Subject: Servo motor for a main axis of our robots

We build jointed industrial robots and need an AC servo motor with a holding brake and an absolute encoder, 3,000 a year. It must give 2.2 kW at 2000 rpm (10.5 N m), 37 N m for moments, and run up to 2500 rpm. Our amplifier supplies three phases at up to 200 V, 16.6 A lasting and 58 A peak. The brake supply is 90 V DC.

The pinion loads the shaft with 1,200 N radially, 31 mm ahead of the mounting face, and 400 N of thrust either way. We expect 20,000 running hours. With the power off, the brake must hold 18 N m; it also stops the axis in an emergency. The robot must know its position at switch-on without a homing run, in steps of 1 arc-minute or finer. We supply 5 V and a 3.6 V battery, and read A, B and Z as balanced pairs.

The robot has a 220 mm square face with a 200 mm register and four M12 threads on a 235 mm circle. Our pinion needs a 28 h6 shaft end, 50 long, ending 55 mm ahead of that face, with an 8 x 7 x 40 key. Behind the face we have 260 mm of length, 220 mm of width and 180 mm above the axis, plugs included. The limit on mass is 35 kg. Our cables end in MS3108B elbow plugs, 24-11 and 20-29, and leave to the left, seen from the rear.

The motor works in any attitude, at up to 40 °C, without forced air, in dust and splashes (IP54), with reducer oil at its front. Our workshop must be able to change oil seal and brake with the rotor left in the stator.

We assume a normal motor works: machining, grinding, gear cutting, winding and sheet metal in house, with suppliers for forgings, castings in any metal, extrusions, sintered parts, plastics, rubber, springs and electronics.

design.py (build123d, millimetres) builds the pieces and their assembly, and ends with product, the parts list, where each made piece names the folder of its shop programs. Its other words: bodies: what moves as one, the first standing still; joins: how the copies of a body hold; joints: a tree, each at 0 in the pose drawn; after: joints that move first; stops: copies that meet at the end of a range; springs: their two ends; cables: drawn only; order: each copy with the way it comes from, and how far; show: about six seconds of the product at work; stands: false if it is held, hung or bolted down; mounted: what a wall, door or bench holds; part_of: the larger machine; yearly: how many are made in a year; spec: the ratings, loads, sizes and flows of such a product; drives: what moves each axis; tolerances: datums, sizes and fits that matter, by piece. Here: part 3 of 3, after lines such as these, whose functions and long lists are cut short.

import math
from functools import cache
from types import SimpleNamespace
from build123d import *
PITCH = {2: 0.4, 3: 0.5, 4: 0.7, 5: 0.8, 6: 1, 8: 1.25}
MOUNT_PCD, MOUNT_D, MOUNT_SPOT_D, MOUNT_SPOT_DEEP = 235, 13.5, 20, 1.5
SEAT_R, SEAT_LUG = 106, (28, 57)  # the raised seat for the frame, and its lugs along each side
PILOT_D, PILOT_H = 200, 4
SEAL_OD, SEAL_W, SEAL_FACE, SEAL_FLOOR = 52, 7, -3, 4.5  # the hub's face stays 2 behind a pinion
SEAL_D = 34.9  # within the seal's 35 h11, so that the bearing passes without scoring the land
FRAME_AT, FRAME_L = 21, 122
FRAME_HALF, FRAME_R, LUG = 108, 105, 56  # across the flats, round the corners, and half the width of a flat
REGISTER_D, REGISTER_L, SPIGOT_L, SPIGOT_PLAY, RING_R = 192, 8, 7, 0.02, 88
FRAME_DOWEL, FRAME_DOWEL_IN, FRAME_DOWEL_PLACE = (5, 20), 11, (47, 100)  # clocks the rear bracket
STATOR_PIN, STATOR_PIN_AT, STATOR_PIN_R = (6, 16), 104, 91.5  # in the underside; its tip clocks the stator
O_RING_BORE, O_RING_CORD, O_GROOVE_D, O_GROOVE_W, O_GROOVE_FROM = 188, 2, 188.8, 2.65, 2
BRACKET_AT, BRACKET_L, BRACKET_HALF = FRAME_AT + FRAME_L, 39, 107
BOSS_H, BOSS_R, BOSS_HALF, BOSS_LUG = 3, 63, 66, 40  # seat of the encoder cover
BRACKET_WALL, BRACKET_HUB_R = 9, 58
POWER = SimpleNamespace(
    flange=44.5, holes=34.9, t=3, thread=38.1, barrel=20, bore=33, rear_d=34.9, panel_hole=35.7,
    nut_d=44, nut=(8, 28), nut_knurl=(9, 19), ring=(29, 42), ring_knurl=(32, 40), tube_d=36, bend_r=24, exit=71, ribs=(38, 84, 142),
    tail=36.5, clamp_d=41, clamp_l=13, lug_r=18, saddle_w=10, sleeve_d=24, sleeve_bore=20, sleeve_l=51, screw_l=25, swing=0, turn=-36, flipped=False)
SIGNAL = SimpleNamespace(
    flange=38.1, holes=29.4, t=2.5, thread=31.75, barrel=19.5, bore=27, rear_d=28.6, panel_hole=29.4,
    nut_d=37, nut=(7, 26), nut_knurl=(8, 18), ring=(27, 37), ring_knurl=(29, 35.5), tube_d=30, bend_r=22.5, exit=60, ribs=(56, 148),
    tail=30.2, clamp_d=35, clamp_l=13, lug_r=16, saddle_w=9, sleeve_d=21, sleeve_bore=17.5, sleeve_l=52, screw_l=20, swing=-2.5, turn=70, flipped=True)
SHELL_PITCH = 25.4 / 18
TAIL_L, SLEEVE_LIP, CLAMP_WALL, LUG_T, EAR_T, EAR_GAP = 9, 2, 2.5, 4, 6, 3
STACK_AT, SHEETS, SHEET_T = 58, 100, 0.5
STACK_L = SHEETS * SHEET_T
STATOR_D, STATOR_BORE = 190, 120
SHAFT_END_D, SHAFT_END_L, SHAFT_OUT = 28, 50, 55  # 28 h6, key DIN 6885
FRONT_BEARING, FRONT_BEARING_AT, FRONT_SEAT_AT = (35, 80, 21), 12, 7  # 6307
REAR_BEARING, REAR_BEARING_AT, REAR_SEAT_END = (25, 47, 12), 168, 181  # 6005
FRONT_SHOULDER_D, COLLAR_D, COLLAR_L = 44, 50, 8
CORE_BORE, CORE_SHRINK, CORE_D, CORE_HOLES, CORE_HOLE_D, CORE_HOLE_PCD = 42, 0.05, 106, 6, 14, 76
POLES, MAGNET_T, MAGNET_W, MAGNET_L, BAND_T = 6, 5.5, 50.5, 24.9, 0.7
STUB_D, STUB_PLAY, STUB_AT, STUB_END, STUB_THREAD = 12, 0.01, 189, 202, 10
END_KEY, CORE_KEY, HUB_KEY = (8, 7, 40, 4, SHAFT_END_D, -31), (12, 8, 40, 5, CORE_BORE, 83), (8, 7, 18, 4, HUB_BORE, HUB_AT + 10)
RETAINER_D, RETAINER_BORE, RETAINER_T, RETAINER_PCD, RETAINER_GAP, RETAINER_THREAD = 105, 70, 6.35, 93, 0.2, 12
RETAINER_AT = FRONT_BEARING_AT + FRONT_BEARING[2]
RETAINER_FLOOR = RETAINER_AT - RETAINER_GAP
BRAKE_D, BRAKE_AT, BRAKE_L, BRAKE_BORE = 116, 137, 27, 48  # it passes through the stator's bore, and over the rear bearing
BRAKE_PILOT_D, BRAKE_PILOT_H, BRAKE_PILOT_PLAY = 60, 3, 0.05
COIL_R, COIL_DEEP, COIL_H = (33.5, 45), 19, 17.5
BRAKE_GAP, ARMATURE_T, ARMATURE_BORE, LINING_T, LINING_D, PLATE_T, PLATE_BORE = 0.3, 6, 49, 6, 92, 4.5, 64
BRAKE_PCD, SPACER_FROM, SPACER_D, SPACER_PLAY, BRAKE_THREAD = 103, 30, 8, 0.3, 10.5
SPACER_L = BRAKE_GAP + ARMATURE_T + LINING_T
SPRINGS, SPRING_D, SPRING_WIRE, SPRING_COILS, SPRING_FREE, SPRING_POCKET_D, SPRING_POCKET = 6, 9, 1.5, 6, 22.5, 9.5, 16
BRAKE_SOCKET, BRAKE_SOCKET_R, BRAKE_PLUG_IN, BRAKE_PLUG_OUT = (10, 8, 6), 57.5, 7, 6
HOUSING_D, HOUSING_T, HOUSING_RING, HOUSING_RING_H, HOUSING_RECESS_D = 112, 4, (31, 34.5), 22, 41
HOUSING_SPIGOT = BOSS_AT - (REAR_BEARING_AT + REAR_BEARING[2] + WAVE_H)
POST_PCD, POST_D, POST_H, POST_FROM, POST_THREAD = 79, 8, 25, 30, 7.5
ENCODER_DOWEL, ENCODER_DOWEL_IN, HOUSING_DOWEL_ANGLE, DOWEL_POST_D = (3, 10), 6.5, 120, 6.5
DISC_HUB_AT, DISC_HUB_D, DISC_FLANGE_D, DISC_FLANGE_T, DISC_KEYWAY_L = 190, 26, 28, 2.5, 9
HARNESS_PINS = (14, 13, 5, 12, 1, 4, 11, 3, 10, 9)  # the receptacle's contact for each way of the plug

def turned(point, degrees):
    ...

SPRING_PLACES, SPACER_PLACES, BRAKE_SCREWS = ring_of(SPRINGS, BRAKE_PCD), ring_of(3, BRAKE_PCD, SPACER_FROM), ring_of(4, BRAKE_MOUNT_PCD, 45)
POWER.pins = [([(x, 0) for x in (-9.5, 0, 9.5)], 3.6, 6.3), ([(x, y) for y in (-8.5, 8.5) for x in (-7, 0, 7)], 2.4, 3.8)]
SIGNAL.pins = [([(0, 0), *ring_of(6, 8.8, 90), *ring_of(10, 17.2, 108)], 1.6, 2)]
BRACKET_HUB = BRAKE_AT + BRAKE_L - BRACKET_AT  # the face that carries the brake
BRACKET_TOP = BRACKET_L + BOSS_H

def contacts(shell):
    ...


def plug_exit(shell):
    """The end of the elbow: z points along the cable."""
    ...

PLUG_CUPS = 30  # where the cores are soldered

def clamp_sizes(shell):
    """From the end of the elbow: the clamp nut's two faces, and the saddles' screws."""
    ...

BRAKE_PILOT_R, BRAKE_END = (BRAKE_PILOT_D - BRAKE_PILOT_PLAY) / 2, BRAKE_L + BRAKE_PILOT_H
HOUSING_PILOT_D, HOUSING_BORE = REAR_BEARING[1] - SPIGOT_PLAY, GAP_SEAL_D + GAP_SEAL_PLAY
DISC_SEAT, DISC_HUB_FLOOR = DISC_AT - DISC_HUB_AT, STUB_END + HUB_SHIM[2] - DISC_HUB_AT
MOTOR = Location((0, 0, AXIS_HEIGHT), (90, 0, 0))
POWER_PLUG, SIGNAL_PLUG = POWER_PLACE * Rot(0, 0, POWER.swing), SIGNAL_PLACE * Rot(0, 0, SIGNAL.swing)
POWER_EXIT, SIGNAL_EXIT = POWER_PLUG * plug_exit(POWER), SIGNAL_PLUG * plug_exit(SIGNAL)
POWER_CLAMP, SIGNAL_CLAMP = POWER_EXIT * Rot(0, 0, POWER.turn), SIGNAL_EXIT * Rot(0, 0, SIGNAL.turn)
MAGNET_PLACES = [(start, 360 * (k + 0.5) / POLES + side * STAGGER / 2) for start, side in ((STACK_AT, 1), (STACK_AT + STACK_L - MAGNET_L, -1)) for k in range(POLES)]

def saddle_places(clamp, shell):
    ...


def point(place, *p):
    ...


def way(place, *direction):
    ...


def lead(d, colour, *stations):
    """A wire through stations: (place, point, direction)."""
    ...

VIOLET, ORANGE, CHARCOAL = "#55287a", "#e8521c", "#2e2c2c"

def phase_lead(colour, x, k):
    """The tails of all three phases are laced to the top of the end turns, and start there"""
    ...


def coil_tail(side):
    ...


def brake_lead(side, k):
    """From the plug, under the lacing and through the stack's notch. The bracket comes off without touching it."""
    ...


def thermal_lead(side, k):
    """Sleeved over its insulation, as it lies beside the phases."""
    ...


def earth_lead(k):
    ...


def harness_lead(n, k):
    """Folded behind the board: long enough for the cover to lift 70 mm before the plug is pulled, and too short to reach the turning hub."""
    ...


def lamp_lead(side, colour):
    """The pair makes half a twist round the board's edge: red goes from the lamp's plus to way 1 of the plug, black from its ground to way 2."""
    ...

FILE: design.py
def outer_lead(d, colour, plug, shell, contact, place, end, heading):
    """A core of the robot's cable, from the plug's contact through elbow and sleeve to where it is cut off."""
    (u, v), out = place, plug * plug_exit(shell)
    return lead(d, colour, (plug, (*contact, PLUG_CUPS), (0, 0, 1)), (plug, (u, v, shell.exit - shell.bend_r), (0, 0, 1)), (out, (u, v, -TAIL_L - 1.5), (0, 0, 1)),
                (out, (u, v, shell.sleeve_l + 2), (0, 0, 1)), (out, (u + end[0], v + end[1], shell.sleeve_l + end[2]), heading))


# the power cable has two cores for each phase: colour, contact, and offset on it
POWER_CORES = [("black", 0, 1.6), (ORANGE, 0, -1.6), ("white", 1, 1.6), ("black", 1, -1.6), ("black", 2, 1.6), ("black", 2, -1.6),
               ("grey", 3, 0), (ORANGE, 4, 0), ("black", 5, 0), (VIOLET, 6, 0), ("green", 8, 0)]
POWER_CORE_PLACES = [(contacts(POWER)[k][0], contacts(POWER)[k][1] + off) for _, k, off in POWER_CORES]
# the encoder cable is one jacketed bundle and six single leads, drawn as ending on the plug's insert
SIGNAL_CORES = [(8, (0, 0), (0, 0))] + [(2.2, turned((8.6, 0), a), turned((5.8, 0), a)) for a in range(80, 290, 36)]

# Supply and signals. The servo amplifier, its contactor and the stop button stand in the robot's cabinet; a stop cuts both rails marked *.
#   motor*    3 phases to 200 V from the amplifier, 13.9 A lasting, 58 A peak: power plug, three 3.5 mm2 leads, stator winding in star
#   brake*    90 V DC, 0.28 A from the cabinet's brake supply, with its suppressor: power plug, two leads through the stack's notch, brake plug, brake coil
#   thermal   24 V, 10 mA to the amplifier's fault input: power plug, two sleeved leads, sleeved thermal switch on the front end turns' tape
#   earth     power plug, one 3.5 mm2 lead, ring terminal on a bare spot face, with a screw and spring washer of its own; toothed washers bond box and receptacles
#   encoder   5 V, 0.2 A from the amplifier, a 3.6 V battery and a reset line; A, B and Z go back as RS-422 pairs: signal plug, ten leads, encoder board
#   lamp      5 V, 20 mA from the encoder board: two leads, lamp board
CABLES = [
    phase_lead("red", 3.5, 0), phase_lead("white", 0, 1), phase_lead("black", -3.5, 2), earth_lead(8),
    coil_tail(1), coil_tail(-1), brake_lead(1, 3), brake_lead(-1, 4), thermal_lead(1, 5), thermal_lead(-1, 6),
    *[harness_lead(n, k) for n, k in enumerate(HARNESS_PINS)],
    lamp_lead(1, "red"), lamp_lead(-1, "black"),
    *[outer_lead(3, colour, POWER_PLUG, POWER, (x, y), (0.55 * x, 0.55 * y + math.copysign(0.6, y)), (7 + 0.2 * x, 4, 29), (0.4, 0.25, 1))
      for (colour, _, _), (x, y) in zip(POWER_CORES, POWER_CORE_PLACES)],
    *[outer_lead(d, CHARCOAL, SIGNAL_PLUG, SIGNAL, contact, place, (6, 17, 26), (0.3, 1.2, 0.8)) for d, contact, place in SIGNAL_CORES],
]


# ---------------------------------------------------------------- product
def copies(name, count, first=1):
    return [f"{name}-{k}" for k in range(first, first + count)]


def made(folder, material, finish):
    return {"folder": folder, "material": material, "finish": finish}


def bought(name, material, finish, grams, **more):
    return {"bought": name, "material": material, "finish": finish, "grams": grams, **more}


def thread(male, d, pitch, start, end):
    return {"male": male, "d": d, "pitch": pitch, "from": list(start), "to": list(end)}


def connector_pieces(name, shell, size, clamp, grams):
    exit_x, back = shell.bend_r + 1.5, clamp_sizes(shell)[0]
    return {
        f"{name} receptacle": bought(f"box receptacle MS3102A{size}, pins", "aluminium", BLACK, grams[0],
                                     threads=[thread(True, shell.thread, SHELL_PITCH, (0, 0, shell.t + 2), (0, 0, shell.barrel))]),
        f"{name} gasket": bought(f"flange gasket MS52000 for shell {size[:2]}", "rubber NBR", "black rubber", 1),
        f"{name} plug": bought(f"elbow plug MS3108B{size}, sockets", "aluminium", OLIVE, grams[1],
                               threads=[thread(False, shell.thread, SHELL_PITCH, (0, 0, shell.nut[0]), (0, 0, shell.barrel + 0.5)),
                                        thread(True, shell.tail, SHELL_PITCH, (exit_x, 0, shell.exit), (exit_x + TAIL_L, 0, shell.exit))]),
        f"{name} cable clamp": bought(f"cable clamp MS3057-{clamp}A, body", "aluminium", OLIVE, grams[2], threads=[thread(False, shell.tail, SHELL_PITCH, (0, 0, back), (0, 0, SLEEVE_LIP))]),
        f"{name} saddle": bought(f"saddle of cable clamp MS3057-{clamp}A", "aluminium", OLIVE, grams[3],
                                 threads=[thread(False, 4, PITCH[4], (EAR_GAP, -shell.lug_r, 0), (EAR_GAP + EAR_T, -shell.lug_r, 0))]),
        f"{name} saddle washer": bought(SPRING_WASHER_NAME, "spring steel", OLIVE, 0.2),
        f"{name} saddle screw": bought(f"slotted cheese head screw ISO 1207 M4x{shell.screw_l}", "steel", OLIVE, grams[5],
                                       threads=[thread(True, 4, PITCH[4], (0, 0, 0), (0, 0, -shell.screw_l))]),
        f"{name} sleeve": bought(f"cable bushing for clamp MS3057-{clamp}A, {shell.sleeve_d} x {shell.sleeve_bore} x {shell.sleeve_l}", "rubber CR", SLATE, grams[4]),
    }


def fit(d, z, size, position=None):
    return {"at": [d / 2, 0, z], "size": size, **({"position": position} if position else {})}


def face_at(x, y, z, band=0.05):
    return {"at": [x, y, z], "place": band}


def put(names, toward=None, travel=0, **more):
    return {"put": [names] if isinstance(names, str) else names, **({"from": list(toward), "travel": travel} if toward else {}), **more}


def plug_steps(name, shell, plug, out, clamp):
    along, saddles = way(out, 0, 0, 1), saddle_places(clamp, shell)
    steps = [put(f"{name} plug-1")] + [put("Inner sleeve-1", along, 5)] * (shell is POWER) + [put(f"{name} sleeve-1", along, 60), put(f"{name} cable clamp-1", along, 65)]
    steps += [put(f"{name} saddle-{k + 1}", way(place, 1, 0, 0), 25) for k, place in enumerate(saddles)]
    steps += [put(f"{name} saddle {piece}-{k + 1}", way(place, 1, 0, 0), 30) for k, place in enumerate(saddles) for piece in ("washer", "screw")]
    return [{"group": f"{name} plug".lower(), "steps": steps}, put(f"@{name} plug".lower(), way(plug, 0, 0, 1), 20)]


BLACK, OLIVE, SLATE, BRIGHT, DARK = "#121214 paint", "#4d5040 paint", "#56686b rubber", "bright steel", "blackened steel"
GENERAL, K5 = "ISO 2768-mK", [0, 0.011]
FROM_FRONT, FROM_REAR, FROM_TOP = (0, 1, 0), (0, -1, 0), (0, 0, 1)
SHEET_COPIES, MAGNETS = copies("Stator lamination", SHEETS), copies("Rotor magnet", 2 * POLES)
CAGES, PUTTY, TAPES = copies("Magnet cage", 2), copies("Balancing putty", 2), ["Front phase tape-1", "Rear phase tape-1"]
SPRING_WASHER_NAME = "spring lock washer M4, DIN 127 B, 4.1 x 7.6 x 0.9"

product = {
    "name": "AC servo motor, 2.2 kW, with brake and absolute encoder",
    "yearly": 3000,
    "part_of": "industrial robot",
    "stands": False,
    "mounted": ["Front flange-1"],
    "pieces": {
        "Front flange": made("front_flange", "cast iron", BLACK),
        "Frame": made("frame", "aluminium 6063-T6", BLACK),
        "Rear bracket": made("rear_bracket", "cast iron", BLACK),
        "Encoder cover": made("encoder_cover", "aluminium A380", BLACK),
        "Terminal box": made("terminal_box", "aluminium A380", BLACK),
        "Stator lamination": made("stator_lamination", "electrical steel M400-50A", "grey steel"),
        "Shaft": made("shaft", "steel C45", BRIGHT),
        "Rotor core": made("rotor_core", "mild steel S235", BRIGHT),
        "Magnet cage": made("magnet_cage", "PBT-GF30", "black plastic"),
        "Bearing retainer": made("bearing_retainer", "mild steel S235", "zinc steel"),
        "Brake body": made("brake_body", "mild steel S235", "zinc steel"),
        "Brake armature": made("brake_armature", "mild steel S235", DARK),
        "Brake plate": made("brake_plate", "mild steel S235", DARK),
        "Brake spacer": made("brake_spacer", "free-cutting steel 11SMnPb30", "zinc steel"),
        "Brake spring": made("brake_spring", "spring steel", BRIGHT),
        "Brake hub": made("brake_hub", "steel C45", BRIGHT),
        "Friction disc": made("friction_disc", "bakelite", "#5a3d28 plastic"),
        "Encoder housing": made("encoder_housing", "aluminium A380", "aluminium"),
        "Encoder hub": made("encoder_hub", "aluminium 6061-T6", "aluminium"),
        "Lens holder": made("lens_holder", "PBT-GF30", "black plastic"),
        "Encoder board": made("encoder_board", "FR4", "green plastic"),
        "Lamp board": made("lamp_board", "FR4", "green plastic"),
        "Cover gasket": made("cover_gasket", "rubber NBR", "black rubber"),
        "Box gasket": made("box_gasket", "rubber NBR", "black rubber"),
        # the wire is bought, and wound and varnished in the stack; each coil is drawn as one solid
        "Stator winding": bought("enamelled copper wire 0.95 mm, class F, wound as the stator of a 3-phase servo motor 200 V 13.9 A 2200 W", "copper", "copper", 2300),
        "Slot insulation": bought("slot liners and wedges, aramid paper 0.3", "aramid paper", "#e6dcb4 plastic", 30),
        "Front phase tape": bought("glass cloth tape, class F, wound on to 0.5", "glass cloth", "#e6dcb4 plastic", 15),
        "Rear phase tape": bought("glass cloth tape, class F, wound on to 0.5", "glass cloth", "#e6dcb4 plastic", 15),
        "Lacing": bought("lacing cord, braided glass fibre, class F", "glass cord", "white plastic", 1),
        "Thermal switch": bought("bimetal thermal switch 140 C, normally closed, 250 V 2.5 A, in an insulating sleeve tested at 3 kV", "polyester", "white plastic", 2),
        "Rotor magnet": bought("arc magnet, samarium cobalt Sm2Co17, Br 1.07 T, R53 x 5.5 x 50.5 x 24.9", "samarium cobalt", "grey steel", 60),
        "Balancing putty": bought("epoxy balancing putty, 2 g/cm3", "epoxy", "blue plastic", 1.7),
        "Magnet band": bought("aramid cord, wound on wet with epoxy", "aramid cord", "#c9a53c plastic", 18),
        "Front bearing inner ring": bought("ball bearing 6307-2RS, 35 x 80 x 21", "bearing steel 100Cr6", BRIGHT, 135),
        "Front bearing outer ring": bought("ball bearing 6307-2RS, 35 x 80 x 21", "bearing steel 100Cr6", BRIGHT, 325),
        "Rear bearing inner ring": bought("ball bearing 6005-2RS, 25 x 47 x 12", "bearing steel 100Cr6", BRIGHT, 25),

        "Rear bearing outer ring": bought("ball bearing 6005-2RS, 25 x 47 x 12", "bearing steel 100Cr6", BRIGHT, 55),
        "Wave washer": bought("wave spring washer for bearing 6204, 46.6 x 39.2 x 0.6, 90 N", "spring steel", BRIGHT, 2.35, flexible=True),
        "Bearing circlip": bought("shaft circlip DIN 471 35 x 1.5, groove 33 x 1.6", "spring steel", DARK, 4),
        "Hub circlip": bought("shaft circlip DIN 471 30 x 1.5, groove 28.6 x 1.6", "spring steel", DARK, 3.2),
        "Output key": bought("parallel key DIN6885 A 8 x 7 x 40, steel C45", "steel C45", BRIGHT, 17),
        "Core key": bought("parallel key DIN6885 A 12 x 8 x 40, steel C45", "steel C45", BRIGHT, 28),
        "Hub key": bought("parallel key DIN6885 A 8 x 7 x 18, steel C45", "steel C45", BRIGHT, 7),
        "Encoder key": bought("parallel key DIN6885 A 4 x 4 x 8, steel C45", "steel C45", BRIGHT, 0.9),
        "Shaft seal": bought("rotary shaft seal 35 x 52 x 7, type A, nbr", "rubber", "black rubber", 17.9),
        **{name: {"bought": f"ISO2338 {size}x{length}"} for name, (size, length) in (("Frame dowel", FRAME_DOWEL), ("Stator pin", STATOR_PIN), ("Encoder dowel", ENCODER_DOWEL))},
        "Hub shim": bought("shim ring 5 x 10 x 0.5, steel, DIN 988", "steel", BRIGHT, 0.23),
        "Spring washer": bought(SPRING_WASHER_NAME, "spring steel", DARK, 0.2),
        "Box washer": bought("serrated lock washer M4, DIN 6798 A, 4.3 x 8 x 0.5", "spring steel", DARK, 0.13),
        "Receptacle washer": bought("serrated lock washer M3, DIN 6798 A, 3.2 x 6 x 0.4", "spring steel", DARK, 0.06),
        "Frame O-ring": {"bought": f"ORING {O_RING_BORE}x{O_RING_CORD}", "material": "rubber NBR"},
        "Brake coil": bought("potted coil 90 V DC 25 W for a spring-applied brake of 21 N m", "copper", "copper", 260),
        "Brake socket": bought("wire socket, 2 ways, 250 V 3 A, 125 C", "PA6", "black plastic", 0.5),
        "Brake plug": bought("wire plug, 2 ways, 250 V 3 A, 125 C", "PA6", "white plastic", 0.5),
        "Code disc": bought("encoder code disc, chrome on glass, 1024 lines and 10 Gray tracks, 58 x 16 x 1.5", "glass", "clear", 9),
        # the array is the motor maker's own chip, from a chip foundry; the grating is aligned to its diodes and bonded on
        "Photodiode array": bought("photodiode array chip with 32-fold interpolator, SPI and ABZ, 5 V, 125 C, 16 leads", "epoxy", "black plastic", 0.2),
        "Fixed grating": bought("encoder grating, chrome on glass, 7 x 3.9 x 0.7", "glass", "clear", 0.05),
        "Lens": bought("singlet lens 6 mm, plano-convex, f 10 mm, glass", "glass", "clear glass", 0.14),
        "Counter magnet": bought("ring magnet 15 x 10 x 3, magnetised across, samarium cobalt", "samarium cobalt", "grey steel", 2.4),
        "Harness socket": bought("board socket JST S10B-PH-SM4-TB", "PA6", "#e8e0c8 plastic", 1),
        "Harness plug": bought("crimp plug JST PHR-10", "PA6", "white plastic", 0.6),
        "Lamp lead socket": bought("board socket JST S2B-PH-SM4-TB", "PA6", "#e8e0c8 plastic", 0.3),
        "Lamp lead plug": bought("crimp plug JST PHR-2", "PA6", "white plastic", 0.2),
        "Lead bush": bought("rubber grommet for an 18 mm hole, 14 bore", "rubber NBR", "black rubber", 1.5),
        "Earth terminal": bought("crimp ring terminal M4, 4 mm2, bent 90 degrees", "copper", "tin", 1.5),
        **connector_pieces("Power", POWER, "24-11, 9 contacts, 500 V 46 A", 16, (55, 135, 17, 5, 11, 2.7)),
        **connector_pieces("Signal", SIGNAL, "20-29, 17 contacts", 12, (36, 85, 13, 4, 8, 2.3)),
        "Inner sleeve": bought("reducing cable bushing 20 x 16, without flange", "rubber CR", SLATE, 7),
        "Flange bolt": {"bought": "ISO4762 M8x30", "finish": DARK},
        "Bracket bolt": {"bought": "ISO4762 M8x50", "finish": DARK},
        "Retainer screw, thread lock": {"bought": "ISO4762 M5x16", "finish": DARK},
        "Brake screw, thread lock": {"bought": "ISO4762 M5x25", "finish": DARK},
        "Cover screw, thread lock": {"bought": "ISO4762 M4x40", "finish": DARK},
        "Encoder screw, thread lock": {"bought": "ISO4762 M4x12", "finish": DARK},
        "Hub screw, thread lock": {"bought": "ISO4762 M4x16", "finish": DARK},
        "Box screw": {"bought": "ISO7045 M4x16", "finish": DARK},
        "Earth screw": {"bought": "ISO7045 M4x10"},
        # the thread lock also seals these screws' holes, which go through the wall
        "Receptacle screw, thread lock": {"bought": "ISO7045 M3x10", "finish": DARK},
        "Board screw, thread lock": {"bought": "ISO7045 M3x8"},
        "Lamp screw, thread lock": {"bought": "ISO7045 M2x8"},
    },
    "bodies": {
        "stator": ["Front flange-1"],
        # the friction disc also floats along the hub's teeth, by the brake's gap
        "rotor": ["Shaft-1", "Output key-1", "Core key-1", "Hub key-1", "Encoder key-1", "Rotor core-1", *CAGES, *MAGNETS, "Magnet band-1", *PUTTY, "Front bearing inner ring-1", "Rear bearing inner ring-1",
                  "Bearing circlip-1", "Brake hub-1", "Hub circlip-1", "Friction disc-1", "Hub shim-1", "Encoder hub-1", "Hub screw, thread lock-1", "Code disc-1", "Counter magnet-1"],
        "armature": ["Brake armature-1"],
    },
    "joins": [
        # the sheets are bonded by their varnish, and the stack is shrunk into the frame
        *[[a, b, "glue"] for a, b in zip(SHEET_COPIES, SHEET_COPIES[1:])],
        *[[sheet, "Frame-1", "press"] for sheet in SHEET_COPIES],
        ["Slot insulation-1", SHEET_COPIES[0], "glue"], ["Stator winding-1", "Slot insulation-1", "glue"], *[[tape, "Stator winding-1", "glue"] for tape in TAPES],
        ["Lacing-1", "Stator winding-1", "tie"], ["Thermal switch-1", TAPES[0], "glue"],
        ["Stator pin-1", "Frame-1", "press"], ["Frame dowel-1", "Frame-1", "press"], ["Encoder dowel-1", "Rear bracket-1", "press"],
        *[[pin, "Encoder housing-1", "press"] for pin in copies("Encoder dowel", 2, 2)],
        ["Rotor core-1", "Shaft-1", "press"], *[[piece, "Rotor core-1", "glue"] for piece in CAGES + MAGNETS + PUTTY], *[["Magnet band-1", m, "glue"] for m in MAGNETS],
        *[[f"{key} key-1", "Shaft-1", "press"] for key in ("Output", "Core", "Hub", "Encoder")],
        # the bearings and the shaft seal are drawn size on size; their grip comes from the k5 seats and the seal's oversize
        ["Front bearing inner ring-1", "Shaft-1", "press"], ["Rear bearing inner ring-1", "Shaft-1", "press"],
        ["Bearing circlip-1", "Shaft-1", "snap"], ["Hub circlip-1", "Shaft-1", "snap"], ["Shaft seal-1", "Front flange-1", "press"],
        ["Brake coil-1", "Brake body-1", "glue"], ["Brake socket-1", "Brake body-1", "glue"], ["Lead bush-1", "Frame-1", "press"],
        ["Code disc-1", "Encoder hub-1", "glue"], ["Counter magnet-1", "Encoder hub-1", "glue"], ["Fixed grating-1", "Photodiode array-1", "glue"], ["Lens-1", "Lens holder-1", "glue"],
        *[[piece, "Encoder board-1", "solder"] for piece in ("Photodiode array-1", "Harness socket-1", "Lamp lead socket-1")],
        *[[f"{name} plug-1", f"{name} socket-1", "press"] for name in ("Harness", "Lamp lead", "Brake")],
        # the saddles squeeze the sleeves, and through them the cores, which are taped up to fill them; the tape is left out
        ["Inner sleeve-1", "Power sleeve-1", "press"],
        *[[saddle, f"{name} sleeve-1", "clamp"] for name in ("Power", "Signal") for saddle in copies(f"{name} saddle", 2)],
    ],
    "joints": [
        {"name": "shaft", "type": "hinge", "on": "stator", "moves": "rotor", "at": point(MOTOR, 0, 0, 0), "axis": [0, 1, 0], "after": {"brake": BRAKE_GAP}},
        # the coil pulls the armature off against the springs; it is no axis, and so is not listed under drives
        {"name": "brake", "type": "slide", "on": "stator", "moves": "armature", "at": point(MOTOR, 0, 0, BRAKE_AT), "axis": [0, -1, 0], "range": [0, BRAKE_GAP]},
    ],
    "stops": [{"joint": "brake", "at": 0, "between": ["Brake armature-1", "Friction disc-1"]}, {"joint": "brake", "at": BRAKE_GAP, "between": ["Brake armature-1", "Brake body-1"]}],
    "springs": [{"copy": f"Brake spring-{k + 1}", "from": ["stator", point(MOTOR, *p, BRAKE_AT + SPRING_POCKET)], "to": ["armature", point(MOTOR, *p, BRAKE_AT - BRAKE_GAP)]}
                for k, p in enumerate(SPRING_PLACES)],
    # 2200 W at 2000 rpm, top speed 2500 rpm; 0.756 N m/A at 13.9 A lasting and 58 A peak, where saturation takes some of it
    "drives": [{"joint": "shaft", "by": ["Stator winding-1", "Rotor core-1"], "rated": 10.5, "peak": 37, "speed": 15000, "brake": True}],
    "cables": CABLES,
    "tolerances": {
        "Front flange": {"general": GENERAL, "datums": [[PILOT_D / 2 + 5, 0, 0], [PILOT_D / 2, 0, -PILOT_H / 2]], "features": [
            fit(PILOT_D, -PILOT_H / 2, "h7"), fit(SEAL_OD, 0, "H8"), fit(FRONT_BEARING[1], RETAINER_AT - 10, "H7", 0.04), fit(REGISTER_D - SPIGOT_PLAY, FRAME_AT + 1, "js6", 0.04),
            face_at(FRONT_BEARING[1] / 2 - 3, 0, FRONT_BEARING_AT), face_at(RETAINER_PCD / 2, 0, RETAINER_FLOOR), face_at(SEAT_R - 5, 0, FRAME_AT)]},
        "Frame": {"general": GENERAL, "datums": [[0, FRAME_HALF - 5, 0], [REGISTER_D / 2, 0, REGISTER_L / 2]], "features": [
            fit(REGISTER_D, REGISTER_L / 2, "H6"), fit(STATOR_D, FRAME_L / 2, "H7", 0.05), fit(REGISTER_D, FRAME_L - REGISTER_L / 2, "H6", 0.05),
            face_at(0, FRAME_HALF - 5, FRAME_L)]},
        "Rear bracket": {"general": GENERAL, "datums": [[BRACKET_HALF - 5, 0, 0], [(REGISTER_D - SPIGOT_PLAY) / 2, 0, -1]], "features": [
            fit(REGISTER_D - SPIGOT_PLAY, -1, "js6"), fit(REAR_BEARING[1], BRACKET_TOP - 10, "H7", 0.03), fit(BRAKE_PILOT_D, BRACKET_HUB + 2, "H8"),
            face_at(BRACKET_HUB_R - 5, 0, BRACKET_HUB), face_at(BOSS_R - 5, 0, BRACKET_TOP)]},
        "Shaft": {"general": GENERAL, "datums": [[FRONT_SHOULDER_D / 2 - 2, 0, RETAINER_AT], [FRONT_BEARING[0] / 2, 0, RETAINER_AT - 10]], "features": [
            fit(SHAFT_END_D, -SHAFT_OUT / 2, "h6", 0.02), fit(SEAL_D, 0, "h8"), fit(FRONT_BEARING[0], RETAINER_AT - 10, K5), fit(REAR_BEARING[0], REAR_BEARING_AT + 7, K5, 0.02),
            fit(CORE_BORE + CORE_SHRINK, CORE_KEY[5], "h6", 0.02), fit(STUB_D - STUB_PLAY, STUB_END - 2, "h5", 0.02),
            face_at(SHAFT_END_D / 2 + 1.5, 0, SHAFT_END_L - SHAFT_OUT, 0.1), face_at(REAR_BEARING[0] / 2 + 1, 0, REAR_BEARING_AT, 0.1)]},
        "Brake body": {"general": GENERAL, "datums": [[BRAKE_D / 2 - 5, 0, BRAKE_L], [BRAKE_PILOT_R, 0, BRAKE_L + 1]], "features": [
            fit(2 * BRAKE_PILOT_R, BRAKE_L + 1, "h8"), face_at(COIL_R[0] - 4, 0, 0, 0.1)]},
        "Encoder housing": {"general": GENERAL, "datums": [[HOUSING_D / 2 - 5, 0, 0], [HOUSING_PILOT_D / 2, 0, -1]], "features": [
            fit(HOUSING_PILOT_D, -1, "h7"), fit(HOUSING_BORE, HOUSING_T / 2, "H9", 0.05), face_at(POST_PCD / 2 + 2, 0, POST_H), face_at(HOUSING_PILOT_D / 2 - 1.5, 0, -HOUSING_SPIGOT, 0.1)]},
        "Encoder hub": {"general": GENERAL, "datums": [[STUB_D / 2 - 2, 0, DISC_HUB_FLOOR], [STUB_D / 2, 0, DISC_HUB_FLOOR / 2]], "features": [
            fit(STUB_D, DISC_HUB_FLOOR / 2, "H6"), face_at(DISC_FLANGE_D / 2 - 2, 0, DISC_SEAT)]},
        "Rotor core": {"general": GENERAL, "datums": [[CORE_D / 2 - 4, 0, 0], [CORE_BORE / 2, 0, STACK_L / 2]], "features": [fit(CORE_BORE, STACK_L / 2, "H7")]},
        "Brake spacer": {"general": GENERAL, "datums": [[SPACER_D / 2 - 0.6, 0, 0]], "features": [face_at(SPACER_D / 2 - 0.6, 0, SPACER_L, 0.03)]},
        "Friction disc": {"general": GENERAL, "datums": [[LINING_D / 2 - 5, 0, 0]], "features": [face_at(LINING_D / 2 - 5, 0, LINING_T, 0.03)]},
    },
    "order": [
        {"group": "stator", "steps": [
            put(SHEET_COPIES[0]), *[put(sheet, FROM_REAR, 5) for sheet in SHEET_COPIES[1:]], put("Slot insulation-1", FROM_FRONT, 60), put("Stator winding-1", in_place="wound"),
            *[put(tape, in_place="wound") for tape in TAPES], put("Lacing-1", in_place="tied"), put("Thermal switch-1", FROM_FRONT, 15)]},
        put("Frame-1"), put("Stator pin-1", (0, 0, -1), 20), put("Frame dowel-1", FROM_REAR, 15), put("@stator", FROM_REAR, 120), put("Lead bush-1", FROM_TOP, 15),
        {"group": "rotor", "steps": [
            put("Shaft-1"), put(["Core key-1", "Hub key-1", "Encoder key-1"], FROM_TOP, 15), put("Rotor core-1", FROM_REAR, 150), put(CAGES[0], FROM_FRONT, 130), put(CAGES[1], FROM_REAR, 110),
            *[put(m, way(MOTOR, *turned((1, 0), a), 0), 15) for m, (_, a) in zip(MAGNETS, MAGNET_PLACES)], put("Magnet band-1", in_place="wound"),
            put(PUTTY[0], FROM_FRONT, 15), put(PUTTY[1], FROM_REAR, 15),
            # the brake is screwed shut with its hub in mesh, on a mandrel that centres the hub in the body, and goes onto the shaft with it
            {"group": "brake", "steps": [
                put("Brake body-1"), put(["Brake coil-1", "Brake socket-1"], FROM_FRONT, 22), put(copies("Brake spring", SPRINGS), FROM_FRONT, 20), put("Brake armature-1", FROM_FRONT, 10),
                put(copies("Brake spacer", 3), FROM_FRONT, 15), put("Friction disc-1", FROM_FRONT, 10), put("Brake hub-1", FROM_FRONT, 10), put("Brake plate-1", FROM_FRONT, 20),
                put(copies("Brake screw, thread lock", 3), FROM_FRONT, 30)]},
            put("@brake", FROM_REAR, 95), put("Hub circlip-1", FROM_REAR, 75), put(["Rear bearing inner ring-1", "Rear bearing outer ring-1"], FROM_REAR, 40),
            {"group": "flange", "steps": [
                put("Front flange-1"), put(["Front bearing inner ring-1", "Front bearing outer ring-1"], FROM_REAR, 30), put("Bearing retainer-1", FROM_REAR, 10),
                put(copies("Retainer screw, thread lock", 4), FROM_REAR, 25), put("Frame O-ring-1", FROM_REAR, 15)]},
            # the press bears on the inner ring, through the seal's bore
            put("@flange", FROM_FRONT, 105), put("Bearing circlip-1", FROM_FRONT, 70)]},
        # the brake then stands out of the frame, and its plug goes in from above
        put("@rotor", FROM_FRONT, 190), put(copies("Flange bolt", 4), FROM_FRONT, 45), put("Brake plug-1", FROM_TOP, BRAKE_PLUG_IN + 1),
        {"group": "bracket", "steps": [put("Rear bracket-1"), put("Encoder dowel-1", FROM_REAR, 10), put("Frame O-ring-2", FROM_FRONT, 30)]},
        put("@bracket", FROM_REAR, 70), put(copies("Bracket bolt", 4), FROM_REAR, 60), put(copies("Brake screw, thread lock", 4, 4), FROM_REAR, 35), put("Wave washer-1", FROM_REAR, 25),
        {"group": "housing", "steps": [
            put("Encoder housing-1"), put(copies("Encoder dowel", 2, 2), FROM_REAR, 10), put("Lamp board-1", FROM_REAR, 25), put("Lens holder-1", FROM_REAR, 25), put("Lens-1", FROM_REAR, 15),
            put(copies("Lamp screw, thread lock", 2), FROM_REAR, 25)]},
        put("@housing", FROM_REAR, 25), put(copies("Encoder screw, thread lock", 3), FROM_REAR, 35),
        put("Hub shim-1", FROM_REAR, 10), put("Encoder hub-1", FROM_REAR, 25), put("Hub screw, thread lock-1", FROM_REAR, 20),
        # the disc is centred while the shaft turns in its own bearings
        put("Code disc-1", FROM_REAR, 10), put("Counter magnet-1", FROM_REAR, 10),
        {"group": "board", "steps": [
            put("Encoder board-1"), put(["Harness socket-1", "Lamp lead socket-1"], FROM_REAR, 10), put("Photodiode array-1", FROM_FRONT, 10), put("Fixed grating-1", FROM_FRONT, 10)]},
        # the harness plug hangs on the cover's leads, and goes in while the cover is held just off its seat
        put("@board", FROM_REAR, 10), put(copies("Board screw, thread lock", 3), FROM_REAR, 15), put("Lamp lead plug-1", (1, 0, 0), 8), put("Harness plug-1", FROM_TOP, 8),
        {"group": "cover", "steps": [
            put("Encoder cover-1"), put("Signal gasket-1", FROM_TOP, 10), put("Signal receptacle-1", FROM_TOP, 20), put(copies("Receptacle washer", 4, 5), FROM_TOP, 20),
            put(copies("Receptacle screw, thread lock", 4, 5), FROM_TOP, 30)]},
        put("Cover gasket-1", FROM_REAR, 35), put("@cover", FROM_REAR, 35), put(copies("Cover screw, thread lock", 4), FROM_REAR, 60),
        put("Earth terminal-1", FROM_TOP, 10), put("Spring washer-1", FROM_TOP, 15), put("Earth screw-1", FROM_TOP, 25), put("Box gasket-1", FROM_TOP, 15),
        # the leads go through the loose box, and are soldered and sleeved in the open; they lie down in their loops as the box is set on
        {"group": "box", "steps": [
            put("Terminal box-1"), put("Power gasket-1", FROM_REAR, 10), put("Power receptacle-1", FROM_REAR, 20), put(copies("Receptacle washer", 4), FROM_REAR, 20),
            put(copies("Receptacle screw, thread lock", 4), FROM_REAR, 30)]},
        put("@box", FROM_TOP, 20), put(copies("Box washer", 4), FROM_TOP, 10), put(copies("Spring washer", 4, 2), FROM_TOP, 10), put(copies("Box screw", 4), FROM_TOP, 25),
        put("Shaft seal-1", FROM_FRONT, 60), put("Output key-1", FROM_TOP, 10),
        *plug_steps("Power", POWER, POWER_PLUG, POWER_EXIT, POWER_CLAMP), *plug_steps("Signal", SIGNAL, SIGNAL_PLUG, SIGNAL_EXIT, SIGNAL_CLAMP),
    ],
    "show": [
        {"move": {"brake": BRAKE_GAP}, "seconds": 0.4}, {"move": {"shaft": 1080}, "seconds": 2.5}, {"move": {"shaft": 900}, "seconds": 0.8},
        {"move": {"shaft": 0}, "seconds": 2}, {"move": {"brake": 0}, "seconds": 0.4}],
    # ambient is the air round the boards, at rated load in a room of 40 C
    "spec": {"grams": 30000, "volts": 200, "watts": 2200, "rpm": 2000, "ambient": 80, "mates": [["Front flange-1", f"PCD {MOUNT_PCD}"]],
             "loads": [{"joint": "shaft", "newton_metres": 37}, {"on": "Shaft-1", "newtons": 1200, "way": [0, 0, -1], "at": point(MOTOR, 0, 0, END_KEY[5])}]},
}
